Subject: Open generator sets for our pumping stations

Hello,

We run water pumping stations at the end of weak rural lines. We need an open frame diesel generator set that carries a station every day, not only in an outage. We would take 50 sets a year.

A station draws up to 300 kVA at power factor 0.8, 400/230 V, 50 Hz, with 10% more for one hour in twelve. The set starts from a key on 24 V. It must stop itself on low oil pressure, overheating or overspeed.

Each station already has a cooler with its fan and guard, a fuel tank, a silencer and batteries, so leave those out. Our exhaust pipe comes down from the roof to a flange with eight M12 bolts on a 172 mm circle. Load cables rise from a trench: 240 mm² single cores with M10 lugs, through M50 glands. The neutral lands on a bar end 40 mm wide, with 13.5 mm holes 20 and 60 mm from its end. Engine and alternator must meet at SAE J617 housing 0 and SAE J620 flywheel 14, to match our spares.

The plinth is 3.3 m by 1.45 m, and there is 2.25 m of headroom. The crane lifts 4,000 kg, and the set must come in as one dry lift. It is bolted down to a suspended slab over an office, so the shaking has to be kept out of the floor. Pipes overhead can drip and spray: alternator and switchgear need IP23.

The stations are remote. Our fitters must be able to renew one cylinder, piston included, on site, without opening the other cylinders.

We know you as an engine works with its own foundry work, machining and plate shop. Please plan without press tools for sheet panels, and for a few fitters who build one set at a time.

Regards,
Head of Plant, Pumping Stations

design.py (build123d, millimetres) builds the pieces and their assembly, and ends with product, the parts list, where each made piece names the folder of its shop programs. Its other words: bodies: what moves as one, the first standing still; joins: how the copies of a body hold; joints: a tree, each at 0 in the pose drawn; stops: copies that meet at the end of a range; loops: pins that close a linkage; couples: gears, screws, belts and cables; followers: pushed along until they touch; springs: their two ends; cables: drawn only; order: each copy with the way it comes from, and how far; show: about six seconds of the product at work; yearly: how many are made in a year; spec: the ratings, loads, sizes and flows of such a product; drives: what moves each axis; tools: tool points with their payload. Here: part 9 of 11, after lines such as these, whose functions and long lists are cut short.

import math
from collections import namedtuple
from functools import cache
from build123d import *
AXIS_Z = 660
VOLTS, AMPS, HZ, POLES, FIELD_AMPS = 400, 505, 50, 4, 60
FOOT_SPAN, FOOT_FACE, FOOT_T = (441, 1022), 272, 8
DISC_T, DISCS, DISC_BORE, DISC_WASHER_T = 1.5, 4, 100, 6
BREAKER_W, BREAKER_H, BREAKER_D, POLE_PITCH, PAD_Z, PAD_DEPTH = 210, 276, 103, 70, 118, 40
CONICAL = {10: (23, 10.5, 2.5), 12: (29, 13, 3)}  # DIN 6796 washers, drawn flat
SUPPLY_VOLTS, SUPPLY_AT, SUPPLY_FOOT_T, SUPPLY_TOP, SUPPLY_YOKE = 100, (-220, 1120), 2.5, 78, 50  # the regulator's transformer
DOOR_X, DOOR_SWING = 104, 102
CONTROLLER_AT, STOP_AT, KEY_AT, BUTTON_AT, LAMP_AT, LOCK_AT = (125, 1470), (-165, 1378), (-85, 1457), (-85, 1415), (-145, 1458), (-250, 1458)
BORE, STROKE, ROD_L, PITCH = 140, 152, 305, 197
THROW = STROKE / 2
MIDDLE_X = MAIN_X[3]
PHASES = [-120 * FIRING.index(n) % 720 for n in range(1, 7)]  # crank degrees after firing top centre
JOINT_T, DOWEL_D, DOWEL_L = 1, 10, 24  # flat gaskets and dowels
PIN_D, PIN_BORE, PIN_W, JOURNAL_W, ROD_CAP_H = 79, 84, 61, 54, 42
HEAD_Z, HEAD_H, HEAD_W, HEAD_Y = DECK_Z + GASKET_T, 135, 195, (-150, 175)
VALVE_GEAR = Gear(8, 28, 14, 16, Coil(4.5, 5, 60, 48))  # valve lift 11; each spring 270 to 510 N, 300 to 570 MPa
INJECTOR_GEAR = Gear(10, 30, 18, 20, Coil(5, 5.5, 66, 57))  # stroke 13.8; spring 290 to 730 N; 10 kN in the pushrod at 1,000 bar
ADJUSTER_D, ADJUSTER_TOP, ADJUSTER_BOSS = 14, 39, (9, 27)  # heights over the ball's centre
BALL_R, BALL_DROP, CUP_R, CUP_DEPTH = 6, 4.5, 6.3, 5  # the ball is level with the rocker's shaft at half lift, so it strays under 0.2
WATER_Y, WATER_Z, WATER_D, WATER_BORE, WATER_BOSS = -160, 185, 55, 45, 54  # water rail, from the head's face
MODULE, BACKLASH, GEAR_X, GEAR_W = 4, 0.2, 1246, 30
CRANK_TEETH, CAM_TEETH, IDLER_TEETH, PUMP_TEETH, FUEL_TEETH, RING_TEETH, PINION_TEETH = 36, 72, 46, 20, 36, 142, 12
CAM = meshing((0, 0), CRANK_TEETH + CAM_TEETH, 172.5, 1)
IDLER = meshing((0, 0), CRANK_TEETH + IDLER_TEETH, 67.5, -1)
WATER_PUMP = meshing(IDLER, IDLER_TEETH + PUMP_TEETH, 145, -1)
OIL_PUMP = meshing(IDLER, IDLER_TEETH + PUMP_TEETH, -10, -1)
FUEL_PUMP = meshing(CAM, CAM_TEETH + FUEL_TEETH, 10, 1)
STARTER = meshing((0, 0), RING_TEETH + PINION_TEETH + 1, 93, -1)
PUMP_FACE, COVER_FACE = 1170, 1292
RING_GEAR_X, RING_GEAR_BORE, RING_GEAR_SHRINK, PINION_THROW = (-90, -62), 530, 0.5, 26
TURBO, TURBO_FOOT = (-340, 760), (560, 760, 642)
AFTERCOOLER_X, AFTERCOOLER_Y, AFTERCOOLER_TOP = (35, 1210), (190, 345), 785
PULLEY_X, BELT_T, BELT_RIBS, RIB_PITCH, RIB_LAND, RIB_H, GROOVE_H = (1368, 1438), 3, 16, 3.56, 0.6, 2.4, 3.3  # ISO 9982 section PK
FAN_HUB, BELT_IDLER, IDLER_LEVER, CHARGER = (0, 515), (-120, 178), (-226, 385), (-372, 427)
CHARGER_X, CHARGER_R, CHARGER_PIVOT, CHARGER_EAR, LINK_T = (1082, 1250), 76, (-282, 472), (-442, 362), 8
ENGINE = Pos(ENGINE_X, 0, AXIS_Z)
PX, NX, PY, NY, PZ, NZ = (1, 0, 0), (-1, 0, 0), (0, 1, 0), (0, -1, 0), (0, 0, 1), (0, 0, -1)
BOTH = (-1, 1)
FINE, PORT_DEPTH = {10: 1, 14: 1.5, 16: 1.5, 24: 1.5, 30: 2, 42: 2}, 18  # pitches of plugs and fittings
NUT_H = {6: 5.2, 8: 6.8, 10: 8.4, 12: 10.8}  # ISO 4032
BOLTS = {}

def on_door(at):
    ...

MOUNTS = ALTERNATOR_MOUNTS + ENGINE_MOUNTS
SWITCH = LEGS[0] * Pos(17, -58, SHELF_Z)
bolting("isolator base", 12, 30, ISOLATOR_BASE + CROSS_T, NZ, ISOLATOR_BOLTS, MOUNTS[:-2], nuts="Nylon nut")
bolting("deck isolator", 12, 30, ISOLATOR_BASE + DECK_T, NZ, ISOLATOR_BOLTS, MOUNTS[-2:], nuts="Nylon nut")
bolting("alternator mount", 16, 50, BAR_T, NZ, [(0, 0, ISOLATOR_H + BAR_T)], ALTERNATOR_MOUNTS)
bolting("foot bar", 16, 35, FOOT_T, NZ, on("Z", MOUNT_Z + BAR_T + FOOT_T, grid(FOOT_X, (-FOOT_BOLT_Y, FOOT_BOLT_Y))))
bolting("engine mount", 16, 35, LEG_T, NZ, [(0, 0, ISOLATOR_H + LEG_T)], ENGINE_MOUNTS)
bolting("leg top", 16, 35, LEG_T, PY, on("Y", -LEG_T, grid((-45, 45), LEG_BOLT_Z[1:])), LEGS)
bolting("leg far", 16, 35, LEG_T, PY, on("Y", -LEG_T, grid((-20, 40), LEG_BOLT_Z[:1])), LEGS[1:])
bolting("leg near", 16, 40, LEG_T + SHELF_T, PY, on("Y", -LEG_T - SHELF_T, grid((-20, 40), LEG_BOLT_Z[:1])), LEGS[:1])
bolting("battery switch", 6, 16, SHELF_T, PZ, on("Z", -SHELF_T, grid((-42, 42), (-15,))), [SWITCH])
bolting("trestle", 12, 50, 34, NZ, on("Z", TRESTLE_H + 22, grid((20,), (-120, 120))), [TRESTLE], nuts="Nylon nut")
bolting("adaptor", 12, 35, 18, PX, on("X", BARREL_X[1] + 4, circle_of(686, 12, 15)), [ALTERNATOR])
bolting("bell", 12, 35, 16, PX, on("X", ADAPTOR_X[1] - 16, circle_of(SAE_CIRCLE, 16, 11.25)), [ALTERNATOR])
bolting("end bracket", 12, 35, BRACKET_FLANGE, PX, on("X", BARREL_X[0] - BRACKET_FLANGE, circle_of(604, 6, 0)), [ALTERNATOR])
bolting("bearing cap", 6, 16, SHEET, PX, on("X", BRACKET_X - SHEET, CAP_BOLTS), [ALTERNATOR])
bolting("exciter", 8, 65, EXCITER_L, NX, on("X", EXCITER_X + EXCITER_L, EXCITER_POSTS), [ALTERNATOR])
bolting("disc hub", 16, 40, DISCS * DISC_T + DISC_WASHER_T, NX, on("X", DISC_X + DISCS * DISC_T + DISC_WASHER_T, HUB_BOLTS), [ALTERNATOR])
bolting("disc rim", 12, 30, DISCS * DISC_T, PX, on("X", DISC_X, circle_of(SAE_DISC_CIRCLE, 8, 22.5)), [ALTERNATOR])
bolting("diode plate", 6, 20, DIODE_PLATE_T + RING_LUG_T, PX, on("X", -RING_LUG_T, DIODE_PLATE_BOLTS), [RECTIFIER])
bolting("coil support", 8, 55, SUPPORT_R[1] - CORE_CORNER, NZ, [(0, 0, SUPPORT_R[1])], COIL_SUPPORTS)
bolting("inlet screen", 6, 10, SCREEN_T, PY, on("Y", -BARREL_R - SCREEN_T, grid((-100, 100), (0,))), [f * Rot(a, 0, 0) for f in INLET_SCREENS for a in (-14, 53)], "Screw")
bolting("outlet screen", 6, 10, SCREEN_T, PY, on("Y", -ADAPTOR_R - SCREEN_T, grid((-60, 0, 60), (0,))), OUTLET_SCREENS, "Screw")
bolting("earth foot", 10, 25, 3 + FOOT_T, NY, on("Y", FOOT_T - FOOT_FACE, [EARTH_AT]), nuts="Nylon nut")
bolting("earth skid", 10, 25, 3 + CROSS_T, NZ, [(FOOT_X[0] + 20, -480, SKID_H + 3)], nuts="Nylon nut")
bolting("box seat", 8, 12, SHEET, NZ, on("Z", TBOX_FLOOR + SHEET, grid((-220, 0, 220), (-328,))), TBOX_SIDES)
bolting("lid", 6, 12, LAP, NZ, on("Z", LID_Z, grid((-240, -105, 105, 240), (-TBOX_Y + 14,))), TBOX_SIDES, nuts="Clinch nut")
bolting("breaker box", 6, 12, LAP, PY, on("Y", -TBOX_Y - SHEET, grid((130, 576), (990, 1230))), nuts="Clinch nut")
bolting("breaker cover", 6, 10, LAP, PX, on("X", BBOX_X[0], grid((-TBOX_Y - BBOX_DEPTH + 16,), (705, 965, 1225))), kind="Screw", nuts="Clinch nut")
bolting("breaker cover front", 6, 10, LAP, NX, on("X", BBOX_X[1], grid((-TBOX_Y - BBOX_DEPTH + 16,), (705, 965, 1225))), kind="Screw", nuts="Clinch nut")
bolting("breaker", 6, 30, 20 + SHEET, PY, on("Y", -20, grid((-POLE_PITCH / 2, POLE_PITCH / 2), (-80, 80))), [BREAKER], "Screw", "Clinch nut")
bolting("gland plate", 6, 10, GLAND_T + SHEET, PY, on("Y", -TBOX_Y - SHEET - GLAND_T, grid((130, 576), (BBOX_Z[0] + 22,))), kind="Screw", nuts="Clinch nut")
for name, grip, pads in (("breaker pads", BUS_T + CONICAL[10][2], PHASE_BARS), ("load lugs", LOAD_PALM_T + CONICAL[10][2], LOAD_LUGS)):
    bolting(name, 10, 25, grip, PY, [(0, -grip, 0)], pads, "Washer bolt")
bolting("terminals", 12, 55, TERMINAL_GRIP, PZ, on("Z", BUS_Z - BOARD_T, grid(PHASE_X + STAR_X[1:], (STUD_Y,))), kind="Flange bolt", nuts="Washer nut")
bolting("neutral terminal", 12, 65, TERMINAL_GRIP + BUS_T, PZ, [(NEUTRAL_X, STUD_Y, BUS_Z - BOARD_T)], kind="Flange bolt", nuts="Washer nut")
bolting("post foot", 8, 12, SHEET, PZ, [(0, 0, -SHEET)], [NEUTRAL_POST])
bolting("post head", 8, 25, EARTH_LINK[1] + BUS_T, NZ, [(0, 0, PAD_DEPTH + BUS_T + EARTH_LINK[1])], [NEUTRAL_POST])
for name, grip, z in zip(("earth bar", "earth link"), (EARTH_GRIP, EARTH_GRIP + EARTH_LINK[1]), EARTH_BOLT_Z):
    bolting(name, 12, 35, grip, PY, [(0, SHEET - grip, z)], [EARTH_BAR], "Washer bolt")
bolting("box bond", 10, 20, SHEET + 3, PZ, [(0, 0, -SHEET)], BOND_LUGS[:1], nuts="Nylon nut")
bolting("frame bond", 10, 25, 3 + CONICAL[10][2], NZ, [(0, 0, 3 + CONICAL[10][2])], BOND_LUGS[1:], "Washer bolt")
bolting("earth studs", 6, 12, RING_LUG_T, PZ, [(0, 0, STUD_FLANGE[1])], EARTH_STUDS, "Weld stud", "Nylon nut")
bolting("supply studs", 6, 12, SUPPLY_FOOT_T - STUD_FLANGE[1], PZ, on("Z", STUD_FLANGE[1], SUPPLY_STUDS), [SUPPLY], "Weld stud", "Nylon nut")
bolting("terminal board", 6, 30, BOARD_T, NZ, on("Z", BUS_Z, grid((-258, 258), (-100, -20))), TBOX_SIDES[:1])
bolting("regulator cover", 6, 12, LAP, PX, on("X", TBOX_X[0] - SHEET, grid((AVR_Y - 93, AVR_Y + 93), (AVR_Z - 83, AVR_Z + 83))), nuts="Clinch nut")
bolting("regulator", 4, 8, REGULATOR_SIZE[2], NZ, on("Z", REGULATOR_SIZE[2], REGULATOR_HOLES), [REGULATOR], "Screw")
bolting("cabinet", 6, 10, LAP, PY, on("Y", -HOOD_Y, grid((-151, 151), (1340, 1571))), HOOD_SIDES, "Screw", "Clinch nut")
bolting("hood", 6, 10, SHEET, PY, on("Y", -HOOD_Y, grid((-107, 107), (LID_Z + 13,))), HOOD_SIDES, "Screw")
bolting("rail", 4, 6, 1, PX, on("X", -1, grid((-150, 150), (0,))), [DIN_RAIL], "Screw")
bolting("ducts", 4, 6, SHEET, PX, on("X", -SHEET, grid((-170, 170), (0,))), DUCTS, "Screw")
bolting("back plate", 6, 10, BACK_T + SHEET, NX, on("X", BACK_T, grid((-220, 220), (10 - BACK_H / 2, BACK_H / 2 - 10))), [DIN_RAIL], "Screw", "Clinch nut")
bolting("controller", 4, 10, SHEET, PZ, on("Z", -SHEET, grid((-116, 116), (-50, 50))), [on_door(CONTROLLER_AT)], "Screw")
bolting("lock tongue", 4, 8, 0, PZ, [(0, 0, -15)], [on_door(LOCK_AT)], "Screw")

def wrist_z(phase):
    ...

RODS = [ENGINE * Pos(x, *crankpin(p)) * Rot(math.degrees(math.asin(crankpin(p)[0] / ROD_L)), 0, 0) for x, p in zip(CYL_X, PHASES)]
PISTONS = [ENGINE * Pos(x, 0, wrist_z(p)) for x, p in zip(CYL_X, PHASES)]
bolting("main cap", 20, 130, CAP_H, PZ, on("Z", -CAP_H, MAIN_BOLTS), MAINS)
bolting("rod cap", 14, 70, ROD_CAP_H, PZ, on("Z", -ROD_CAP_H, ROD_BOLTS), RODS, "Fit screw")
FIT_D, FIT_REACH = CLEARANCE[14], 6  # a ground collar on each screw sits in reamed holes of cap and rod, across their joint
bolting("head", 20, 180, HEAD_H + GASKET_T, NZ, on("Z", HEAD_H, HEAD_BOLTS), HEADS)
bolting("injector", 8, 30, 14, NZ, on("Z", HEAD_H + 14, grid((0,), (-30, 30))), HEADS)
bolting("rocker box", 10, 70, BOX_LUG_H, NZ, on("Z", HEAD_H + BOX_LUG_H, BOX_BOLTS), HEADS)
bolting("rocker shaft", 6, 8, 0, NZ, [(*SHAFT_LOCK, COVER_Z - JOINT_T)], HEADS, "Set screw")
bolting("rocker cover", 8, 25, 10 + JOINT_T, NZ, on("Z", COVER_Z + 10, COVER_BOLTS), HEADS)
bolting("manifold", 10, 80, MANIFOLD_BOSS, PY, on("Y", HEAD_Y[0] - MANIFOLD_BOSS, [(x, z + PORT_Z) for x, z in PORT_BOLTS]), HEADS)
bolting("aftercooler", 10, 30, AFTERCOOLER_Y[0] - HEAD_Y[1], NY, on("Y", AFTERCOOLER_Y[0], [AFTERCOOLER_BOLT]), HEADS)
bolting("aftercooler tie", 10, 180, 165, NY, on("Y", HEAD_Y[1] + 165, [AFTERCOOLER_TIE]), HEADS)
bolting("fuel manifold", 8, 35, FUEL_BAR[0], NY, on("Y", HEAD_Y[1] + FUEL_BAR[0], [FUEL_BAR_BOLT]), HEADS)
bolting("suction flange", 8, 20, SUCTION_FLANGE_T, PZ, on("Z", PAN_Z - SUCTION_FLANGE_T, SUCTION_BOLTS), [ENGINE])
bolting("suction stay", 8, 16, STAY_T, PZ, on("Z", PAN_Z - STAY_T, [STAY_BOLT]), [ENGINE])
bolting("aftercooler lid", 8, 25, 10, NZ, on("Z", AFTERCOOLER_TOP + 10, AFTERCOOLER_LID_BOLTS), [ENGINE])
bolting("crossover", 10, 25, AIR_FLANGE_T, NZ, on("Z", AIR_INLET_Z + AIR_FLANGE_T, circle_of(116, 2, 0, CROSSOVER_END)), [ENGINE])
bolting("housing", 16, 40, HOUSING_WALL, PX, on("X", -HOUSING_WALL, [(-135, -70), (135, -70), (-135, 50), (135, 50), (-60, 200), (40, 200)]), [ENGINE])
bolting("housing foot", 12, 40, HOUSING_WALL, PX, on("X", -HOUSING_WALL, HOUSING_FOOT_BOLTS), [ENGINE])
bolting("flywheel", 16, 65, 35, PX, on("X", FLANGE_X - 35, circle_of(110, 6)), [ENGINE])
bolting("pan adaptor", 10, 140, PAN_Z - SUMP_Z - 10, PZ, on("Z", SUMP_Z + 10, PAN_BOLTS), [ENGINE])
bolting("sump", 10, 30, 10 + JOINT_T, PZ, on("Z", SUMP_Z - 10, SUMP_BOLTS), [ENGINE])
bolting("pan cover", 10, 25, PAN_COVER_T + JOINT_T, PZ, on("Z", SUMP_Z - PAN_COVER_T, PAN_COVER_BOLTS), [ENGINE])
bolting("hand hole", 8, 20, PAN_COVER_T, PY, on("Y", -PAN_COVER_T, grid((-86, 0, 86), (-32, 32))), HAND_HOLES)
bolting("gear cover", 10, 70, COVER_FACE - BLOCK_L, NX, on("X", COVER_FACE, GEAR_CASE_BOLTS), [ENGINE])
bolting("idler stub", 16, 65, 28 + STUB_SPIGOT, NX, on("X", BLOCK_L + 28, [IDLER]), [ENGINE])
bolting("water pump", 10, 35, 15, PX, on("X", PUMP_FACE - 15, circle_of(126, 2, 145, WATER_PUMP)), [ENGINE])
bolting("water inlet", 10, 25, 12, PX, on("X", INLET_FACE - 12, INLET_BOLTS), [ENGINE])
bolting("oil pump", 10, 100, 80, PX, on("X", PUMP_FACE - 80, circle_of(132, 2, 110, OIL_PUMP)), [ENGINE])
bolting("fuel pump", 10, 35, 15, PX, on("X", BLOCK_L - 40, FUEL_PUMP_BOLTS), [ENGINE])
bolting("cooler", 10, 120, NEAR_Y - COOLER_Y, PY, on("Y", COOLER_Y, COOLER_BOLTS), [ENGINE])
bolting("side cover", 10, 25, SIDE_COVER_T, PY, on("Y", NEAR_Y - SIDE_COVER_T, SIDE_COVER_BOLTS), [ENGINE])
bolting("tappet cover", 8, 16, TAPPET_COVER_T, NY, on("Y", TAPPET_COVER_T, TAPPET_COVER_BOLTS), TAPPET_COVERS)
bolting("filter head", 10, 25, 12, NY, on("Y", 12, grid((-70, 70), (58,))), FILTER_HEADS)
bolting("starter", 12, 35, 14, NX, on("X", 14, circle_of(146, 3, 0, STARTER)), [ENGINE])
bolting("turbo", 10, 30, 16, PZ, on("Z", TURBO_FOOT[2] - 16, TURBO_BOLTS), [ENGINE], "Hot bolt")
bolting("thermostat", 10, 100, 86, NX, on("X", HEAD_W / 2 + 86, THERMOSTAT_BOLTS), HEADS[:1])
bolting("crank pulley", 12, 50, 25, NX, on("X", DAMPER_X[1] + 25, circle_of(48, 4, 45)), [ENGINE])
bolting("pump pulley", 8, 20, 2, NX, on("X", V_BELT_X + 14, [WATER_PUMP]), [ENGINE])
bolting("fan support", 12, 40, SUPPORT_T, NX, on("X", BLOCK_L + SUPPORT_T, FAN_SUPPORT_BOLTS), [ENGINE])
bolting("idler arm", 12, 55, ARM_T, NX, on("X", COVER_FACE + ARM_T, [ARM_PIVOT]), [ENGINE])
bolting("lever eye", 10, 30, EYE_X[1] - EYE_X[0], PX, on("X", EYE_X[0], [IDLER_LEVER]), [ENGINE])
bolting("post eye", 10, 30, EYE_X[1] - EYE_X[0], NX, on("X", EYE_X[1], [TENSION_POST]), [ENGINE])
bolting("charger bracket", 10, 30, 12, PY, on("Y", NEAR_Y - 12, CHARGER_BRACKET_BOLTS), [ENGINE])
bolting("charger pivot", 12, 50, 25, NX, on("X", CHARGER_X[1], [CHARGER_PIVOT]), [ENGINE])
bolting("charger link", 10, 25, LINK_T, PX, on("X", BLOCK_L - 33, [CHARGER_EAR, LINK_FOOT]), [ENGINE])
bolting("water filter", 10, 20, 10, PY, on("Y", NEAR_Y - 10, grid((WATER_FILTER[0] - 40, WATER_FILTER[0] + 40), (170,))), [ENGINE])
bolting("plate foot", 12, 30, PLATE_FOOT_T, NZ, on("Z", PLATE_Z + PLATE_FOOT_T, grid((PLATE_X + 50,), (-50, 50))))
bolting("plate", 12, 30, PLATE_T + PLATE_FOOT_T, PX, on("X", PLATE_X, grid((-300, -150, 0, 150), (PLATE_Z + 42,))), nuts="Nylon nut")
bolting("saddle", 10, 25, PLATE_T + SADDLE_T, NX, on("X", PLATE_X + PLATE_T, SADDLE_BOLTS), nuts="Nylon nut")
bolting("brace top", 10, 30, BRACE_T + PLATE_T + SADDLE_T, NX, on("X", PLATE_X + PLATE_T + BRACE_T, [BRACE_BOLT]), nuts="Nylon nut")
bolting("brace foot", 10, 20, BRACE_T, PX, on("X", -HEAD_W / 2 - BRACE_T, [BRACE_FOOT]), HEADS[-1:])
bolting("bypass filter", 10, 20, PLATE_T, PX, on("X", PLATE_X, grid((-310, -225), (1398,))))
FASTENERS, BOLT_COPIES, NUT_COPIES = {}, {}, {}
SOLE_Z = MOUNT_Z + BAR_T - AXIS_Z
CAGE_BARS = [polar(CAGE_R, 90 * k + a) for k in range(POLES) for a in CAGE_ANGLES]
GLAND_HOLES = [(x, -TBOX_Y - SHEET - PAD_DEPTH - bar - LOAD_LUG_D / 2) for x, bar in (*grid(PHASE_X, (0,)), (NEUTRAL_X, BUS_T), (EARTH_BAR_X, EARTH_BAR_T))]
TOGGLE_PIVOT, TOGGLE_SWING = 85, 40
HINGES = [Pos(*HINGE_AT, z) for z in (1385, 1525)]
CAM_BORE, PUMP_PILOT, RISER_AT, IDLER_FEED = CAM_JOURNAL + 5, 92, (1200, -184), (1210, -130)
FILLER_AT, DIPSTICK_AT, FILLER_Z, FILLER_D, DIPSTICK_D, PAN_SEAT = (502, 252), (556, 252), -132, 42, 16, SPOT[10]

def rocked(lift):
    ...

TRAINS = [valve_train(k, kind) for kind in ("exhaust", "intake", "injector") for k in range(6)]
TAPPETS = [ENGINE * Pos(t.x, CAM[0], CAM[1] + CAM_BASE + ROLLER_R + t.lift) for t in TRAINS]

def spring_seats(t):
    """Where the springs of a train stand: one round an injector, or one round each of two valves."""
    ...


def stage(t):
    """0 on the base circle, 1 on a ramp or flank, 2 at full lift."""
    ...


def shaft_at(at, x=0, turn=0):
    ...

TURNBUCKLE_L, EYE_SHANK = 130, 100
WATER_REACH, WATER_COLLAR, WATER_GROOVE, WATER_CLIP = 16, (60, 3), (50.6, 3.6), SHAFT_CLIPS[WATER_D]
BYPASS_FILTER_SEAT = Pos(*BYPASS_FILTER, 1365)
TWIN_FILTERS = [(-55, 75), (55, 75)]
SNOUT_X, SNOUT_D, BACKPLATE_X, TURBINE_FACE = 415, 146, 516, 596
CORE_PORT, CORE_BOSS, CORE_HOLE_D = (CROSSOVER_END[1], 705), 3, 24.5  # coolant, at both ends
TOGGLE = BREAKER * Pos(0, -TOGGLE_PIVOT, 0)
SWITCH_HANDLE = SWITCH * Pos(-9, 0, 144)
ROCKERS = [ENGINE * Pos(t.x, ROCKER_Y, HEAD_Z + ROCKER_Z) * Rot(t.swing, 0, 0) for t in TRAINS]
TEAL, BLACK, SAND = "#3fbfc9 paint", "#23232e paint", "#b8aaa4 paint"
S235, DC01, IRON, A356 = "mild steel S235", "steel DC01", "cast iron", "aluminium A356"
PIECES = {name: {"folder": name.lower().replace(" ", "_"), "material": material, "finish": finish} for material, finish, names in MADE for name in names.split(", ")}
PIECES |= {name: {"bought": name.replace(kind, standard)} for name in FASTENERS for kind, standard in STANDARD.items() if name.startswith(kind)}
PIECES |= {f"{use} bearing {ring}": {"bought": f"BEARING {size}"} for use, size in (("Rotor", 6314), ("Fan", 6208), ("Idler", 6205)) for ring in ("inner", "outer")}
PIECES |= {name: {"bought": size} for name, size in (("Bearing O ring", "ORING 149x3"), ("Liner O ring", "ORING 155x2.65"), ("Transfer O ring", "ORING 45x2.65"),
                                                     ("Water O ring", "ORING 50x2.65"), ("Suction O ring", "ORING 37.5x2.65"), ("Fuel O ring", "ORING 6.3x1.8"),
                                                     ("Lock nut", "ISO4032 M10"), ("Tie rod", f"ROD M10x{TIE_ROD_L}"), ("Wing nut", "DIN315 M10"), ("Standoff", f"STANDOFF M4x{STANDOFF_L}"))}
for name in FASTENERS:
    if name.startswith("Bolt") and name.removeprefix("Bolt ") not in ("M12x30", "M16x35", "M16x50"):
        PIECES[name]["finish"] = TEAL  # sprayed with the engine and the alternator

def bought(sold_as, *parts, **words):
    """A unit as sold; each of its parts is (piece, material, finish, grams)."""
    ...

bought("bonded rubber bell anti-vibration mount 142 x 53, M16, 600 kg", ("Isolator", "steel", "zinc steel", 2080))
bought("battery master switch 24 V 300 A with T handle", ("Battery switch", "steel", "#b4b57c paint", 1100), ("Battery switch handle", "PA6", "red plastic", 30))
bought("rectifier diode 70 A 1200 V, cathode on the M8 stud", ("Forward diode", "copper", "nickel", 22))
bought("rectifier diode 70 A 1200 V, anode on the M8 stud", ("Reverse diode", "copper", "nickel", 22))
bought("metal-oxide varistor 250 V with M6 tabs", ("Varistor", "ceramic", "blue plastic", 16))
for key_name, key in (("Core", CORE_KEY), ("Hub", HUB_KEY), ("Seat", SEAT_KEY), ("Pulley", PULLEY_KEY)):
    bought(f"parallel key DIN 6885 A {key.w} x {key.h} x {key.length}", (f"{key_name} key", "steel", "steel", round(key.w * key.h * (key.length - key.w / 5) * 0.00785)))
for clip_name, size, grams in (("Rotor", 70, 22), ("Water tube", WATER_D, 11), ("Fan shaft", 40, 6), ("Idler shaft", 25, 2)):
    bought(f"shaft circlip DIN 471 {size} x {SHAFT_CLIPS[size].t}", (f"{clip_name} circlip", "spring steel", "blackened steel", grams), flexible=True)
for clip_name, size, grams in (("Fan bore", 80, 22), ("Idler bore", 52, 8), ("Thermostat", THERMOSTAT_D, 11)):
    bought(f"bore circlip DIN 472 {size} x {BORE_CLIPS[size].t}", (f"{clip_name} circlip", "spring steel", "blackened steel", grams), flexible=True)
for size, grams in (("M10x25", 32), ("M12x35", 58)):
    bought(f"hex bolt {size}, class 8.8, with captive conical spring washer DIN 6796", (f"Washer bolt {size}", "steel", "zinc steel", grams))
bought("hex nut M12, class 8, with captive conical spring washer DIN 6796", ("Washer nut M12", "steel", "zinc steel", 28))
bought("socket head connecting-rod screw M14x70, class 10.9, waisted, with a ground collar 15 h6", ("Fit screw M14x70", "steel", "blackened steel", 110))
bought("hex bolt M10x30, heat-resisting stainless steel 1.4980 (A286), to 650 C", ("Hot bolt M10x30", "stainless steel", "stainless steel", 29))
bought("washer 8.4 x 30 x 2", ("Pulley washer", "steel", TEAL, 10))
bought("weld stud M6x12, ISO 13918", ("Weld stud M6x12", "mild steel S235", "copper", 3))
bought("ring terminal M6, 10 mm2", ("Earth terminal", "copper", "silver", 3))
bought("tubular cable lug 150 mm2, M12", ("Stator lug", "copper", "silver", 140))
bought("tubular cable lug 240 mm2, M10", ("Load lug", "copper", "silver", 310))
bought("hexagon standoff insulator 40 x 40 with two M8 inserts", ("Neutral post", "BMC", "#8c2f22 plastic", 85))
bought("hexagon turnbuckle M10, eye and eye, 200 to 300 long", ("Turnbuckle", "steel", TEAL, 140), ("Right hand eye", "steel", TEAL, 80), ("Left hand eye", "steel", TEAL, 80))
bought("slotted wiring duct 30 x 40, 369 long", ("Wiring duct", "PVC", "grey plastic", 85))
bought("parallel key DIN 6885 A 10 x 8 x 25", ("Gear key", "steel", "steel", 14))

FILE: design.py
bought("parallel key DIN 6885 A 8 x 7 x 22", ("Pump gear key", "steel", "steel", 9))

bought("hardened ball-end adjusting screw M14 x 1.5, ball 12, with lock nut", ("Adjusting screw", "steel", "blackened steel", 54))
bought("cylinder head gasket for a 140 bore: steel, with fire ring and bonded FKM beads", ("Head gasket", "steel", "blackened steel", 680))
bought("valve seat ring 50 x 39.5 x 8, 45 degrees, sintered high-speed steel", ("Seat ring", "steel", "steel", 40))
bought("current transformer 600/5, window 40.5 x 10.5, with bar clamp", ("Current transformer", "PC V0", "black plastic", 380))
bought(f"three-phase transformer {VOLTS}/{SUPPLY_VOLTS} V, Yzn, 300 VA, with three primary fuses 6x32, 1 A slow", ("Supply transformer", "electrical steel M400-50A", "#6b4a26 paint", 4600))
for length in (55, 65):  # the teeth hold the head under the terminal board while the nut is turned
    bought(f"serrated hex flange bolt M12 x {length}, class 8.8, zinc plated, DIN 6921", (f"Flange bolt M12x{length}", "steel", "zinc steel", length + 15))
bought("snap-in blanking plug M50", ("Blanking plug", "LDPE", "black plastic", 6), flexible=True)  # until the glands of the load cables take their place
bought("moulded-case breaker 3-pole 630 A 50 kA, 210 frame", ("Circuit breaker", "BMC", "grey plastic", 8200), ("Breaker pad", "copper", "silver", 140), ("Breaker toggle", "PA6", "white plastic", 60))
bought("push-in interphase barrier for a 210 frame breaker", ("Phase barrier", "PA6 V0", "black plastic", 34))
bought("weld-on hinge 10 x 50", ("Hinge pin", "steel", BLACK, 28), ("Hinge leaf", "steel", BLACK, 20))
bought("generator set controller 24 V 5 W with display", ("Controller", "ABS V0", "dark grey plastic", 850))
bought("emergency stop button 22 mm, 40 mm head, twist release, 1 NC, with 60 mm disc", ("Stop button", "PA6", "yellow plastic", 38), ("Stop button head", "PA6", "red plastic", 14))
bought("key switch 22 mm 24 V 3 A", ("Key switch", "zinc", "chrome", 70))
bought("push button 22 mm 24 V 3 A", ("Push button", "zinc", "chrome", 50))
bought("pilot lamp 22 mm 24 V 0.5 W", ("Pilot lamp", "PC", "white plastic", 22))
bought("quarter-turn cam lock 22 mm", ("Door lock", "zinc", BLACK, 35), ("Lock barrel", "zinc", BLACK, 18))
bought("cranked lock tongue 34, for a 6 mm square", ("Lock tongue", "steel", "zinc steel", 18))
bought("panel nut M22 x 1.5", ("Panel nut", "PA6", "grey plastic", 3))
bought("tubular cable lug 70 mm2, M10", ("Cable lug", "copper", "silver", 40))
for sleeve, colour in (("Earth", "#c9d24a"), ("Red", "#d8433a"), ("Blue", "#4a86d8")):
    bought("heat-shrink sleeve 17 x 60", (f"{sleeve} sleeve", "rubber", f"{colour} rubber", 4))
bought("DIN rail 35 x 7.5, 360 long", ("DIN rail", "steel", "zinc steel", 125))
bought("3-pole DIN rail fuse holder 10x38 with 1 A fuses", ("Fuse holder", "PA6 V0", "white plastic", 195))
bought("DIN rail fuse holder 10x38 with 5 A fuse", ("Supply fuse holder", "PA6 V0", "white plastic", 65))
bought("relay 24 V 30 A on DIN rail socket", ("Relay", "PA6 V0", "black plastic", 110))
bought("DIN rail terminal strip, 16 ways, 4 mm2", ("Terminal strip", "PA6 V0", "grey plastic", 170))
bought("rubber grommet 25 x 16", ("Grommet", "rubber EPDM", "black rubber", 4))
bought("steel-backed main bearing shell 114 x 120 x 43", ("Main shell", "steel", "bronze", 185))
bought("flanged thrust bearing shell 114 x 120 x 54", ("Thrust shell", "steel", "bronze", 350))
bought("steel-backed rod bearing shell 79 x 84 x 50", ("Rod shell", "steel", "bronze", 125))
bought("wrapped bronze bush 50 x 55 x 52", ("Small end bush", "bronze", "bronze", 185))
bought("wrapped bronze bush 50 x 55 x 30", ("Idler bush", "bronze", "bronze", 110))
bought("wrapped bronze bush 80 x 85 x 22", ("Cam bush", "bronze", "bronze", 125))
bought("split piston ring 140 x 3", ("Piston ring", "spring steel", "blackened steel", 57), flexible=True)
bought("bore circlip DIN 472 50 x 2, groove 53 x 2.15", ("Circlip", "spring steel", "blackened steel", 9), flexible=True)
bought("rotary shaft seal 150 x 180 x 13, FKM", ("Rear seal", "rubber FKM", "black rubber", 190))
bought("rotary shaft seal 80 x 100 x 10, FKM", ("Front seal", "rubber FKM", "black rubber", 55))
bought("rotary shaft seal 25 x 40 x 7, FKM", ("Pump seal", "rubber FKM", "black rubber", 10))
bought("magnetic speed pickup M16 x 1.5", ("Speed pickup", "stainless steel", "stainless steel", 100))
bought("screw plug M24 x 1.5 with captive FKM sealing ring, ISO 9974", ("Sump plug", "steel", TEAL, 105))
bought("hose fitting M16 x 1.5", ("Return fitting", "steel", TEAL, 55))
bought("swivel elbow fitting M30 x 2 with union nut", ("Drain fitting", "steel", TEAL, 480))
bought("split valve collet for a 10 mm stem", ("Valve collet", "spring steel", "steel", 10))
bought("cam-operated unit injector, plunger 9, 1,000 bar, with three FKM O-rings and copper nozzle washer", ("Injector", "steel", "blackened steel", 700), ("Injector plunger", "steel", "steel", 130))
bought("roller tappet 28 mm with guide key, roller 24 x 14", ("Tappet", "steel", "steel", 330))
bought("roller tappet 30 mm with guide key, roller 24 x 18", ("Injector tappet", "steel", "steel", 380))
bought("crankcase breather, push-in 36", ("Breather", "steel", TEAL, 520))
bought("crankcase breather with two hose nipples, push-in 36", ("Through breather", "steel", TEAL, 540))
bought("ribbed belt 16 PK 1815", ("Fan belt", "rubber EPDM", "black rubber", 620))
bought("V-belt 13 x 8 x 930", ("Charger belt", "rubber CR", "black rubber", 100))
bought("charging alternator 28 V 35 A with regulator and pulley", ("Charger", "aluminium", "aluminium", 5200), ("Charger cover", "PA6", "dark grey plastic", 200), ("Charger rotor", "steel", "zinc steel", 2600))
bought("starter motor 24 V 9 kW with solenoid and relay", ("Starter", "steel", BLACK, 27000), ("Starter pinion", "steel", "steel", 600))
bought("centrifugal engine water pump 350 L/min", ("Water pump", "cast iron", TEAL, 16000), ("Water pump shaft", "steel", "steel", 1900))
bought("engine oil gear pump 150 L/min with relief valve", ("Oil pump", "cast iron", TEAL, 15000), ("Oil pump shaft", "steel", "steel", 1400))
bought("fuel pump with 24 V governor actuator and shut-off valve", ("Fuel pump", "aluminium", TEAL, 12000), ("Fuel pump shaft", "steel", "steel", 1400))
bought("plate oil cooler element 30 kW", ("Cooler core", "stainless steel", "stainless steel", 7000))
bought("aftercooler core 55 kW, tube and fin", ("Aftercooler core", "copper", "copper", 15000))
bought("push-on rubber pipe cap 84", ("Inlet cap", "rubber EPDM", "black rubber", 80))
bought(f"cup core plug DIN 443 {WATER_D}", ("Core plug", "steel", TEAL, 55))
bought(f"cup core plug {CAM_BORE}", ("Cam plug", "steel", "zinc steel", 120))
bought("steel tube elbow for welding, 90 degrees, 52 x 3, R 60", ("Bypass elbow", S235, TEAL, 470))
bought("steel tube elbow for welding, 90 degrees, 76 x 3, R 76", ("Crossover elbow", S235, TEAL, 830))
bought("wax thermostat 82 C, 60 mm", ("Thermostat", "brass", "brass", 220))
bought("coolant temperature sender M14 x 1.5", ("Temperature sender", "brass", "brass", 70))
bought("oil pressure sender 10 bar M14 x 1.5", ("Pressure sender", "brass", "brass", 70))
bought("silicone coolant hose 52 x 76", ("Bypass hose", "silicone", "#c8453a rubber", 105))
bought("silicone O-ring cord 3, 60 Shore A, 2,560 long, joined to a ring", ("Aftercooler gasket", "silicone", "#c8453a rubber", 21))
bought("silicone boost hose 76 x 44", ("Boost hose", "silicone", "#c8453a rubber", 90))
bought("coolant filter head with shut-off cock", ("Water filter head", "aluminium", TEAL, 1700))
bought("spin-on coolant filter 94 x 135", ("Water filter", "steel", "white paint", 600))
bought("bypass oil filter head", ("Bypass filter head", "aluminium", TEAL, 750))
bought("twin spin-on oil filter head with bypass valve", ("Twin filter head", "aluminium", TEAL, 2400))
bought("twin spin-on fuel filter head", ("Fuel filter head", "aluminium", TEAL, 2400))
for size, grams in ((10, 5), (16, 13), (24, 30)):
    bought(f"screw plug DIN 906 M{size} x {FINE[size]}", (f"Gallery plug M{size}", "steel", "blackened steel", grams))
bought("piston cooling jet with M10 x 1 banjo screw", ("Cooling jet", "steel", "steel", 50))
bought(f"dowel pin ISO 8734 {DOWEL_D} m6 x {DOWEL_L}", ("Dowel", "steel", "steel", 15))
bought("oil suction strainer 200 x 140, for a 38 mm tube", ("Oil strainer", DC01, "steel", 590))
bought("oil filler cap M42 x 2", ("Filler cap", "aluminium", TEAL, 130))
bought("screw-in dipstick M16 x 1.5", ("Dipstick", "steel", "yellow paint", 110))
bought("pipe fitting M10 x 1", ("Pipe fitting", "steel", TEAL, 20))
bought("pipe fitting M24 x 1.5", ("Water fitting", "steel", TEAL, 140))
bought("bulkhead pipe fitting M24 x 1.5 with sealing ring", ("Core fitting", "steel", TEAL, 170))
bought("spin-on oil filter 94 x 250", ("Oil filter", "steel", "white paint", 1200))
bought("spin-on fuel filter 94 x 180", ("Fuel filter", "steel", "white paint", 800))
bought("turbocharger 0.5 kg/s, pressure ratio 2.6", ("Compressor housing", "aluminium", TEAL, 6000), ("Turbo core", "cast iron", TEAL, 9000), ("Turbine housing", "ductile iron", TEAL, 17000), ("Turbo rotor", "nickel alloy", "steel", 1800))
bought("V-band clamp 138", ("Exhaust clamp", "stainless steel", "stainless steel", 140), flexible=True)
bought("pleated paper air filter element 320 x 186 x 469, with a gasket at each end", ("Air filter element", "paper", "#e6d6a2 paint", 4200))
bought("air intake rain cap 424, for a 204 neck", ("Rain cap", "steel", BLACK, 3900))
bought("reducing rubber hose elbow 90 degrees, 186 to 138", ("Intake elbow", "rubber EPDM", "black rubber", 1500))
bought("rubber hose elbow 45 degrees, 138 to 146", ("Turbo hose", "rubber EPDM", "black rubber", 750))
bought("air restriction indicator M10", ("Restriction indicator", "PC", "black plastic", 55))
for clamp_name, size in (("Bypass", 65), ("Boost", 86), ("Lid", 420), ("Rain cap", 208), ("Elbow", 204), ("Pipe", 152), ("Snout", 160)):
    bought(f"worm-drive hose clip {size} x 14", (f"{clamp_name} clamp", "stainless steel", BLACK if clamp_name in ("Lid", "Rain cap") else "stainless steel", 20 + size // 3), flexible=True)


def thread(name, male, d, pitch, start, end):
    PIECES[name].setdefault("threads", []).append({"male": male, "d": d, "pitch": pitch, "from": [round(v, 3) for v in start], "to": [round(v, 3) for v in end]})


COARSE = {4: 0.7, 6: 1, 8: 1.25, 10: 1.5, 12: 1.75, 14: 2, 16: 2, 20: 2.5}
for name, frame, joint_name, count in (("Isolator", MOUNTS[0], "alternator mount", 1), ("Battery switch", SWITCH, "battery switch", 2), ("Controller", on_door(CONTROLLER_AT), "controller", 4), ("Lock barrel", on_door(LOCK_AT), "lock tongue", 1), ("Charger", ENGINE, "charger link", 1),
                                       ("Water pump", ENGINE, "water inlet", 3), ("Turbine housing", shaft_at(TURBO), "turbo", 4), ("Bypass filter head", BYPASS_FILTER_SEAT, "bypass filter", 2), ("Water pump shaft", shaft_at(WATER_PUMP), "pump pulley", 1)):
    b = BOLTS[joint_name]
    for head in b.heads[:count]:
        thread(name, False, b.d, COARSE[b.d], *[(frame.inverse() * head * Pos(0, 0, -depth)).position for depth in (b.grip, b.length + b.d / 2)])
for name, d, pitch, length in (("Forward diode", 8, 1.25, 11), ("Reverse diode", 8, 1.25, 11), ("Weld stud M6x12", 6, 1, 12), ("Flange bolt M12x55", 12, 1.75, 55), ("Flange bolt M12x65", 12, 1.75, 65),
                               ("Sump plug", 24, 1.5, 14), ("Return fitting", 16, 1.5, 14), ("Drain fitting", 30, 2, 14), ("Temperature sender", 14, 1.5, 12), ("Pressure sender", 14, 1.5, 12), ("Water filter head", 24, 1.5, 16), ("Bypass filter head", 24, 1.5, 16)):
    thread(name, True, d, pitch, (0, 0, 0), (0, 0, -length))
for at in TWIN_FILTERS:
    for name in ("Twin filter head", "Fuel filter head"):
        thread(name, True, 24, 1.5, (*at, 0), (*at, -16))
for name, d, length in (*[(f"Gallery plug M{d}", d, 10) for d in (10, 16, 24)], ("Cooling jet", 10, -12), ("Filler cap", FILLER_D, 14), ("Dipstick", 16, 14), ("Pipe fitting", 10, 10), ("Water fitting", 24, 14), ("Core fitting", 24, 28)):
    thread(name, True, d, FINE[d], (0, 0, 0), (0, 0, -length))
for x, way in zip(AFTERCOOLER_X, (1, -1)):
    thread("Aftercooler core", False, 24, FINE[24], (x + 10.5 * way, *CORE_PORT), (x + 28 * way, *CORE_PORT))
for name in ("Water filter", "Oil filter", "Fuel filter"):
    thread(name, False, 24, 1.5, (0, 0, 0), (0, 0, -20))
for name in ("Stop button", "Key switch", "Push button", "Pilot lamp", "Door lock"):
    thread(name, True, 22, 1.5, (0, 0, -0.5), (0, 0, -12))
thread("Adjusting screw", True, ADJUSTER_D, FINE[ADJUSTER_D], (0, 0, BALL_R), (0, 0, ADJUSTER_BOSS[1]))
for name, d, start, end in (("Fit screw M14x70", 14, ROD_CAP_H + FIT_REACH, 70), ("Hot bolt M10x30", 10, 0, 30), ("Washer bolt M10x25", 10, CONICAL[10][2], 25), ("Washer bolt M12x35", 12, CONICAL[12][2], 35)):
    thread(name, True, d, COARSE[d], (0, 0, -start), (0, 0, -end))
thread("Washer nut M12", False, 12, COARSE[12], (0, 0, 0), (0, 0, NUT_H[12]))
for z, way in ((0, 1), (PAD_DEPTH, -1)):
    thread("Neutral post", False, 8, 1.25, (0, 0, z), (0, 0, z + 14 * way))
for name, way in zip(("Right hand eye", "Left hand eye"), BOTH):
    thread(name, True, 10, 1.5, (0, 0, 20), (0, 0, EYE_SHANK))
    thread("Turnbuckle", False, 10, 1.5, (0, 0, way * TURNBUCKLE_L / 2), (0, 0, way * (TURNBUCKLE_L / 2 - 18)))
thread("Breaker pad", False, 10, 1.5, (0, 0, 0), (0, 10, 0))
thread("Panel nut", False, 22, 1.5, (0, 0, 0), (0, 0, 6))
thread("Speed pickup", True, 16, 1.5, (0, 0, 50), (0, 0, 6))
thread("Restriction indicator", True, 10, 1, (0, 15, 10), (0, 27, 10))


# ================================================================ product: bodies, joins and joints
def named(piece, count, first=1):
    return [f"{piece}-{k}" for k in range(first, first + count)]


def one(*pieces):
    return [f"{piece}-1" for piece in pieces]


def share(items, k, parts):
    items = list(items)
    return items[k * len(items) // parts:(k + 1) * len(items) // parts]


JOINS = []


def join(how, many, to):
    """Joins each copy of many to its share of the copies in to."""
    many, to = [[v] if isinstance(v, str) else list(v) for v in (many, to)]
    JOINS.extend([copy, to[k * len(to) // len(many)], how] for k, copy in enumerate(many))


MEMBERS = one("End member", "Low member", "Front deck") + named("Cross member", 2)
for rail in named("Side rail", 2):
    join("weld", MEMBERS, rail)  # MAG fillet welds, as are all on plate
join("weld", named("Rail cap", 4), named("Side rail", 2))
join("weld", named("Lifting plate", 4), named("Side rail", 2) * 2)
join("weld", named("Leg foot", 2), named("Leg plate", 2))
join("weld", named("Leg gusset", 4), named("Leg plate", 2))
join("weld", named("Leg gusset", 4), named("Leg foot", 2))
for side in named("Trestle side", 2):
    join("weld", ["Trestle top-1", *named("Trestle foot", 2), *named("Trestle web", 2)], side)
join("weld", "Shelf gusset-1", "Switch shelf-1")
join("weld", one("Drive end ring", "Rear ring", "Lifting lug", "Near box seat", "Far box seat") + named("Core rib", 6) + named("Alternator foot", 2) + named("Foot gusset", 4), "Barrel-1")
join("weld", named("Foot gusset", 4), named("Alternator foot", 2))
join("weld", "Earth block-1", "Near box seat-1")
join("weld", BOLT_COPIES["earth foot"], "Alternator foot-1")  # by its head, which no spanner reaches later
join("weld", named("Screen cheek", 8), named("Outlet screen", 2))  # TIG, as are all on thin sheet
join("weld", one("Terminal box near side", "Terminal box far side") * 2, one("Terminal box rear", "Terminal box front"))
join("weld", named("Board bracket", 2), one("Terminal box rear", "Terminal box front"))
join("weld", named("Hood angle", 2), "Terminal box lid-1")
join("weld", "Breaker box top-1", "Breaker box-1")
join("weld", one("Cabinet top", "Cabinet floor", "Door stop") + named("Hinge pin", 2), "Cabinet-1")
join("weld", named("Hinge leaf", 2), "Control door-1")
join("weld", one("Cleaner saddle", "Cleaner neck", "Cleaner end"), "Cleaner drum-1")
join("weld", "Cleaner outlet-1", "Cleaner end-1")
join("weld", one("Cleaner outlet", "Tie rod"), "Cleaner yoke-1")  # no nut lies on the clean side, where it could fall into the compressor
join("weld", BOLT_COPIES["earth studs"], one("Control door", "Cabinet floor"))  # capacitor discharge
join("weld", one("Intake leg", "Indicator boss"), "Intake pipe-1")
join("weld", named("Crossover elbow", 2), "Crossover-1")
join("weld", ["Crossover elbow-2", "Crossover flange-1"], "Crossover riser-1")
join("weld", "Bypass elbow-1", "Bypass tube-1")
join("weld", named("Core rib", 6), "Stator core-1")  # the pilots of both rings are then turned true to the core's bore
join("press", one("Rotor core", "Exciter rotor", "Alternator fan", "Coupling hub", "Rotor bearing inner"), "Rotor shaft-1")  # put on hot
join("glue", "Rectifier carrier-1", "Rotor shaft-1")  # class H epoxy
for plate in named("Cage plate", 2):
    join("solder", named("Cage bar", len(CAGE_BARS)), plate)  # brazed by torch
join("glue", named("Cage plate", 2), "Rotor core-1")  # by the baked varnish, as are all the windings
join("glue", one("Damper hub", "Damper ring"), "Damper rubber-1")  # vulcanised to both
join("glue", "Stator winding-1", "Stator core-1")
join("glue", named("Field coil", 4), "Rotor core-1")
join("glue", "Exciter field winding-1", "Exciter stator-1")
join("glue", "Exciter winding-1", "Exciter rotor-1")
for joint_name, sheets in (("lid", one("Terminal box near side", "Terminal box far side")), ("breaker box", "Terminal box near side-1"), ("regulator cover", "Terminal box rear-1"), ("cabinet", "Cabinet-1"),
                           ("breaker cover", "Breaker box-1"), ("breaker cover front", "Breaker box-1"), ("breaker", "Breaker box-1"), ("gland plate", "Breaker box-1"), ("back plate", "Cabinet-1")):
    join("press", NUT_COPIES[joint_name], sheets)
join("press", named("Standoff", 4), "Regulator cover-1")  # clinched, as the nuts are: the sheet flows into a groove
RAIL_DEVICES = named("Relay", 2) + one("Fuse holder", "Supply fuse holder", "Terminal strip")
join("snap", RAIL_DEVICES, "DIN rail-1")
join("snap", named("Blanking plug", len(GLAND_HOLES)), "Gland plate-1")
join("clamp", named("Current transformer", 3), named("Phase bar", 3))
join("press", named("Liner", 6) + named("Cam bush", 7), "Cylinder block-1")
join("press", named("Liner O ring", 12) + named("Transfer O ring", 2) + named("Water O ring", 12), named("Liner", 6) + one("Transfer tube") + named("Water tube", 5) + one("Outlet tube"))  # stretched into their grooves
join("snap", named("Piston ring", 18), named("Piston", 6))  # sprung over the crown into their grooves
join("press", named("Small end bush", 6), named("Connecting rod", 6))
join("press", one("Crank gear", "Damper hub"), "Crankshaft-1")
join("press", named("Valve guide", 24), named("Cylinder head", 6))
join("press", named("Seat ring", 12), named("Cylinder head", 6))
join("press", named("Rocker shaft", 6), named("Rocker box", 6))
VALVE_COPIES = named("Exhaust valve", 12) + named("Intake valve", 12)
TAPPET_COPIES, PUSHROD_COPIES = (named(piece, 12) + named(f"Injector {piece.lower()}", 6) for piece in ("Tappet", "Pushrod"))
join("snap", named("Valve collet", 24), VALVE_COPIES)
join("press", named("Valve collet", 24), named("Spring retainer", 24))  # the spring wedges the taper
join("rests", sorted(named("Valve bridge", 12) * 2, key=lambda c: int(c.rpartition("-")[2])), VALVE_COPIES)
join("rests", PUSHROD_COPIES, TAPPET_COPIES)
join("press", named("Pump gear", 2), one("Water pump shaft", "Oil pump shaft"))
join("press", "Core plug-1", "Rocker box-6")
join("glue", "Bypass elbow-1", "Thermostat housing-1")  # retaining compound
join("press", named("Dowel", 4) + ["Cooler core-1"], "Cylinder block-1")
join("press", one("Breather", "Through breather"), named("Breather cover", 2))
join("glue", one("Data plate", "Rating plate"), one("Cylinder block", "Barrel"))
join("weld", one("Suction flange", "Suction stay", "Oil strainer"), "Suction tube-1")
for use, pulley in (("Fan", "Fan pulley-1"), ("Idler", "Belt idler-1")):
    join("press", named(f"{use} bearing inner", 2), f"{use} spindle-1")
    join("press", named(f"{use} bearing outer", 2), pulley)
for pair in (("Ring gear", "Flywheel"), ("Cam gear", "Camshaft"), ("Idler bush", "Idler gear"), ("Fuel pump gear", "Fuel pump shaft"), ("Rear seal", "Flywheel housing"), ("Front seal", "Gear cover"), ("Pump seal", "Gear cover"),
             ("Fan spindle", "Fan support"), ("Idler spindle", "Idler arm"), ("Cam plug", "Cylinder block"), ("Inlet cap", "Water inlet")):
    join("press", *one(*pair))
for clip, *held in (("Bypass clamp-1", "Bypass hose-1", "Water pump-1"), ("Bypass clamp-2", "Bypass hose-1", "Bypass tube-1"), ("Boost clamp-1", "Boost hose-1", "Compressor housing-1"), ("Boost clamp-2", "Boost hose-1", "Crossover elbow-1"),
                    ("Elbow clamp-1", "Intake elbow-1", "Cleaner outlet-1"), ("Pipe clamp-1", "Intake elbow-1", "Intake pipe-1"),
                    ("Pipe clamp-2", "Turbo hose-1", "Intake leg-1"), ("Snout clamp-1", "Turbo hose-1", "Compressor housing-1"), ("Rain cap clamp-1", "Rain cap-1", "Cleaner neck-1")):
    join("clamp", clip, held[0])
    join("press", *held)  # pushed on, and squeezed by the clip
join("clamp", ["Exhaust clamp-1"] * 2, one("Exhaust elbow", "Turbine housing"))
join("clamp", named("Lid clamp", 2), one("Cleaner lid", "Cleaner end"))
join("press", "Bearing O ring-1", "Rotor bearing outer-1")  # it grips the ring, which can still float
join("press", named("Phase barrier", 4), "Circuit breaker-1")
join("weld", BOLT_COPIES["supply studs"], "Terminal box rear-1")
join("press", named("Earth sleeve", 2) + named("Red sleeve", 2) + ["Blue sleeve-1"], named("Cable lug", 5))  # shrunk on by heat

DOOR_DEVICES = one("Stop button", "Key switch", "Push button", "Pilot lamp", "Door lock")
RECTIFIER_DIODES = named("Forward diode", 3) + named("Reverse diode", 3)
BODIES = {
    "frame": [],
    "crank": one("Crankshaft", "Crank gear", "Gear key", "Flywheel", "Ring gear", "Damper hub", "Damper rubber", "Damper ring", "Crank pulley", "Rotor shaft", "Rotor core", "Exciter rotor", "Exciter winding", "Rectifier carrier", "Alternator fan", "Coupling hub", "Hub key", "Disc washer", "Rotor bearing inner")
    + one("Core key", "Rotor circlip") + named("Seat key", 3) + named("Cage plate", 2) + named("Cage bar", len(CAGE_BARS)) + named("Field coil", POLES) + named("Coil support", POLES) + named("Diode plate", 2) + RECTIFIER_DIODES + named("Varistor", 2)
    + named("Coupling disc", DISCS) + [bolt for name in ("flywheel", "crank pulley", "disc hub", "disc rim", "diode plate", "coil support") for bolt in BOLT_COPIES[name]],
    "cam": ["Camshaft-1", "Cam gear-1", "Gear key-2"],
    "idler gear": one("Idler gear", "Idler bush"),
    "water pump": one("Water pump shaft", "Pump gear", "Pump gear key", "Pump pulley", "Pulley key", "Pulley washer") + list(BOLT_COPIES["pump pulley"]),
    "oil pump": ["Oil pump shaft-1", "Pump gear-2", "Pump gear key-2"],
    "fuel pump": ["Fuel pump shaft-1", "Fuel pump gear-1", "Pump gear key-3"],
    "fan hub": ["Fan pulley-1", *named("Fan bearing outer", 2)],
    "belt idler": ["Belt idler-1", *named("Idler bearing outer", 2)],
    "charger": ["Charger rotor-1"],
    "turbo": ["Turbo rotor-1"],
    "starter pinion": ["Starter pinion-1"],
    "battery switch": ["Battery switch handle-1"],
    "breaker": ["Breaker toggle-1"],
    "door": one("Control door", "Controller", "Weld stud M6x12", "Earth terminal", "Nylon nut M6") + DOOR_DEVICES + named("Hinge leaf", 2) + named("Panel nut", 5) + list(BOLT_COPIES["controller"]),
    "door lock": one("Lock barrel", "Lock tongue") + list(BOLT_COPIES["lock tongue"]),
    "stop button": ["Stop button head-1"],
}
JOINTS, LOOPS, FOLLOWERS, SPRINGS = [], [], [], []


def point(place, *at):
    return [round(v, 4) for v in (place * Pos(*at or (0, 0, 0))).position]


def joint(name, kind, place, axis, span=None, carrier="frame", **words):
    JOINTS.append({"name": name, "type": kind, "on": carrier, "moves": name, "at": point(place), "axis": axis, **({"range": span} if span else {}), **words})


# Every shaft counts its turns about -x: clockwise, seen from the engine's front.
for name, at, x in (("crank", (0, 0), MIDDLE_X), ("cam", CAM, MIDDLE_X), ("idler gear", IDLER, GEAR_X), ("water pump", WATER_PUMP, PUMP_FACE), ("oil pump", OIL_PUMP, PUMP_FACE), ("fuel pump", FUEL_PUMP, PUMP_FACE),
                    ("fan hub", FAN_HUB, PULLEY_X[0]), ("belt idler", BELT_IDLER, PULLEY_X[0]), ("charger", CHARGER, CHARGER_X[1])):
    joint(name, "hinge", shaft_at(at, x), NX)
joint("turbo", "hinge", shaft_at(TURBO, BACKPLATE_X), NX, holds_by="load")  # the exhaust turns it, to 70,000 rpm
joint("starter pinion", "slide", shaft_at(STARTER), NX, [0, PINION_THROW])

joint("battery switch", "hinge", SWITCH_HANDLE, PZ, [0, 90], holds_by=one("Battery switch", "Battery switch handle"))
joint("breaker", "hinge", TOGGLE, NX, [0, TOGGLE_SWING], holds_by=one("Circuit breaker", "Breaker toggle"))
joint("door", "hinge", HINGES[0], NZ, [0, DOOR_SWING], after={"door lock": 90}, holds_by="hand")  # the check wire is taut just before the door meets the cabinet
joint("door lock", "hinge", on_door(LOCK_AT), NX, [0, 90], "door", holds_by=one("Door lock", "Lock barrel"))
joint("stop button", "slide", on_door(STOP_AT), PX, [0, 5], "door", holds_by=one("Stop button", "Stop button head"))
for k, (rod, piston) in enumerate(zip(RODS, PISTONS)):
    n = k + 1
    BODIES[f"rod {n}"] = [f"Connecting rod-{n}", f"Rod cap-{n}", f"Rod shell-{n}", f"Rod shell-{n + 6}", f"Small end bush-{n}", *share(BOLT_COPIES["rod cap"], k, 6)]
    BODIES[f"piston {n}"] = [f"Piston-{n}", f"Wrist pin-{n}", *named("Piston ring", 3, 3 * k + 1), *named("Circlip", 2, 2 * k + 1)]
    joint(f"rod {n}", "hinge", rod, NX, carrier="crank")
    joint(f"piston {n}", "slide", piston, PZ, [ROD_L - THROW - wrist_z(PHASES[k]), ROD_L + THROW - wrist_z(PHASES[k])])
    LOOPS.append({"between": [f"rod {n}", f"piston {n}"], "at": point(piston), "axis": NX})
SPRING_COPIES = {gear: [iter(named(piece, 24)) for piece in pieces] for gear, pieces in ((VALVE_GEAR, ("Valve spring", "Lifting valve spring", "Open valve spring")),
                                                                                         (INJECTOR_GEAR, ("Injector spring", "Pumping injector spring", "Pressed injector spring")))}
for n, (t, tappet, rocker, roller, pushrod) in enumerate(zip(TRAINS, TAPPETS, ROCKERS, TAPPET_COPIES, PUSHROD_COPIES), 1):
    pusher, lever, pushed = (f"{t.kind} {what} {t.cylinder}" for what in ("tappet", "rocker", "plunger" if t.kind == "injector" else "valves"))
    full_swing, full_drop = rocked(t.gear.lift)
    BODIES[pusher], BODIES[lever] = [roller, pushrod], [f"Rocker-{n}", f"Adjusting screw-{n}"]
    if t.kind == "injector":
        BODIES[pushed] = [f"Injector plunger-{t.cylinder}"]
    else:
        BODIES[pushed] = [f"Valve bridge-{n}", *share(VALVE_COPIES, n - 1, 12), *named("Spring retainer", 2, 2 * n - 1), *named("Valve collet", 2, 2 * n - 1)]
    for foot in spring_seats(t):
        SPRINGS.append({"copy": next(SPRING_COPIES[t.gear][stage(t)]), "from": ["frame", point(foot)], "to": [pushed, point(foot, 0, 0, t.gear.coil.fitted - t.drop)]})
    joint(pusher, "slide", tappet, PZ, [-t.lift, t.gear.lift - t.lift])
    joint(lever, "hinge", rocker, PX, [-t.swing, full_swing - t.swing])
    joint(pushed, "slide", ENGINE * Pos(t.x, 0, HEAD_Z + HEAD_H), NZ, [-t.drop, full_drop - t.drop])
    FOLLOWERS += [{"joint": name, "between": pair, "toward": -1} for name, pair in ((pusher, [roller, "Camshaft-1"]), (lever, [f"Adjusting screw-{n}", pushrod]), (pushed, [BODIES[pushed][0], f"Rocker-{n}"]))]

COUPLES = [
    {"follows": "cam", "drive": "crank", "ratio": -CRANK_TEETH / CAM_TEETH, "between": one("Cam gear", "Crank gear")},
    {"follows": "idler gear", "drive": "crank", "ratio": -CRANK_TEETH / IDLER_TEETH, "between": one("Idler gear", "Crank gear")},
    {"follows": "water pump", "drive": "idler gear", "ratio": -IDLER_TEETH / PUMP_TEETH, "between": ["Pump gear-1", "Idler gear-1"]},
    {"follows": "oil pump", "drive": "idler gear", "ratio": -IDLER_TEETH / PUMP_TEETH, "between": ["Pump gear-2", "Idler gear-1"]},
    {"follows": "fuel pump", "drive": "cam", "ratio": -CAM_TEETH / FUEL_TEETH, "between": one("Fuel pump gear", "Cam gear")},
    {"follows": "fan hub", "drive": "crank", "between": one("Fan pulley", "Crank pulley"), "belt": "Fan belt-1"},
    {"follows": "belt idler", "drive": "crank", "between": one("Belt idler", "Crank pulley"), "belt": "Fan belt-1", "crossed": True},
    {"follows": "charger", "drive": "water pump", "between": one("Charger rotor", "Pump pulley"), "belt": "Charger belt-1"},
]


# ================================================================ product: order of assembly
def put(what, way=None, travel=60, **words):
    what = [what] if isinstance(what, str) else list(what)
    return {"put": what, **({"from": list(way), "travel": travel} if way else {}), **words}


def unit(name, way, travel, *steps, **words):
    """A group that is built aside and then put in."""
    return [{"group": name, "steps": list(steps)}, put("@" + name, way, travel, **words)]


def drive_in(places, travel, k=0, parts=1):
    ways = {}
    for copy, place in share(places.items(), k, parts):
        ways.setdefault(tuple(round(v, 5) + 0.0 for v in Plane(place).z_dir), []).append(copy)
    return [put(names, way, travel) for way, names in ways.items()]


def bolt(name, k=0, parts=1):
    nuts = drive_in(NUT_COPIES[name], BOLTS[name].length - BOLTS[name].grip + 2, k, parts) if BOLTS[name].nuts == "Nylon nut" else []
    return drive_in(BOLT_COPIES[name], BOLTS[name].length + 2, k, parts) + nuts


def bolt_from_side(name, aside, travel=None):
    """Bolts that are brought before their holes one by one; aside gives that move from a bolt's place."""
    return [put(copy, path=[[round(v, 3) + 0.0 for v in move] for move in (Plane(place).z_dir * (travel or BOLTS[name].length + 2), aside(place.position))]) for copy, place in BOLT_COPIES[name].items()]


def from_shaft(at):
    return Vector(0, at.Y, at.Z - AXIS_Z).normalized()


def past_feet(at):
    behind_a_foot = abs(at.Y) < FOOT_FACE and AXIS_Z + SOLE_Z + 50 < at.Z < AXIS_Z
    return (0, math.copysign(115, -at.Y), -83) if behind_a_foot else from_shaft(at) * 20


def clinch(*names):
    return [step for name in names for step in drive_in(NUT_COPIES[name], 8)]


def piston_steps(n):
    return unit(f"piston {n}", NZ, 640, put(f"Piston-{n}"), put(named("Piston ring", 3, 3 * n - 2), PZ, 50),
                *unit(f"rod {n}", NZ, 110, put(f"Connecting rod-{n}"), put(f"Small end bush-{n}", PX)),
                put(f"Wrist pin-{n}", PX, 135), put(f"Circlip-{2 * n - 1}", NX, 20), put(f"Circlip-{2 * n}", PX, 20))


def rod_cap_steps(n):
    way = -Plane(RODS[n - 1]).z_dir
    return [put(f"Rod shell-{n}", way, turn={"at": point(RODS[n - 1]), "axis": NX, "angle": 180}), put(f"Rod shell-{n + 6}", way), put(f"Rod cap-{n}", way, 100)]


def springs_of(*bodies):
    return [spring["copy"] for spring in SPRINGS if spring["to"][0] in bodies]


def head_steps(n):
    bodies = f"exhaust valves {n}", f"intake valves {n}"
    valves, retainers, collets = ([copy for body in bodies for copy in share(BODIES[body][1:], k, 3)] for k in range(3))
    return unit(f"head {n}", PZ, 60, put(f"Cylinder head-{n}"), put(named("Valve guide", 4, 4 * n - 3), PZ), put(named("Seat ring", 2, 2 * n - 1), NZ), put(valves, NZ, 200),
                put(springs_of(*bodies), PZ, 70), put(retainers, PZ), put(collets, PZ))


def injector_steps(n):
    return unit(f"injector {n}", PZ, 210, put(f"Injector-{n}"), put(springs_of(f"injector plunger {n}"), PZ), put(f"Injector plunger-{n}", PZ, 150))


def rocker_steps(n):
    up = Plane(ROCKERS[n - 1]).z_dir
    return unit(f"rocker {n}", PZ, 60, put(f"Rocker-{n}"), put(f"Adjusting screw-{n}", up))


def water_tube_steps(tube, n, way, *clip):
    return unit(f"water tube {n}", way, 30, put(tube), *clip, put(f"Water O ring-{2 * n - 1}", NX, 20), put(f"Water O ring-{2 * n}", PX, 20))


def rocker_box_steps(n):
    """Each box goes down while the water tube before it is pushed forward."""
    aside = {"aside": {copy: [2 * WATER_REACH, 0, 0] for copy in (f"Water tube-{n - 1}", *named("Water O ring", 2, 2 * n - 3))}} if n > 1 else {}
    rockers = [step for k, t in enumerate(TRAINS, 1) if t.cylinder == n for step in rocker_steps(k)]
    behind = water_tube_steps(f"Water tube-{n}", n, NX, put(f"Water tube circlip-{n}", PX, 30)) if n < 6 else [put("Core plug-1", NX)]
    past_tube = [[0, 0, 13], [0, 12, 0], [0, 0, 100]]
    return unit(f"rocker box {n}", None, 0, put(f"Rocker box-{n}"), *rockers, put(f"Rocker shaft-{n}", PX, 200), *bolt("rocker shaft", n - 1, 6), path=past_tube, **aside) + behind


def manifold_bolt_steps():
    """One bolt lies behind the riser to the turbine, and is brought along the manifold."""
    names, travel = list(BOLT_COPIES["manifold"]), BOLTS["manifold"].length + 2
    return [put(names.pop(9), path=[[0, -travel, 0], [PITCH, 0, 0]]), put(names, NY, travel)]


def liner_steps(n):
    return unit(f"liner {n}", PZ, 300, put(f"Liner-{n}"), put(named("Liner O ring", 2, 2 * n - 1), NZ))


def lay_key(copy, shaft_place):
    return put(copy, path=[[round(v, 3) + 0.0 for v in Plane(shaft_place).z_dir * 8], [90, 0, 0]])


def spindle_steps(use, carrier):
    return [*unit(carrier.lower(), PX, 60, put(f"{carrier}-1"), put(f"{use} spindle-1", PX)), *bolt(carrier.lower())]


def pulley_steps(use, pulley):
    rings = [put([f"{use} bearing inner-{k}", f"{use} bearing outer-{k}"], PX) for k in (1, 2)]
    return [*unit(pulley.lower(), PX, 90, put(f"{pulley}-1"), *rings, put(f"{use} bore circlip-1", PX, 25)), put(f"{use} shaft circlip-1", PX, 25)]
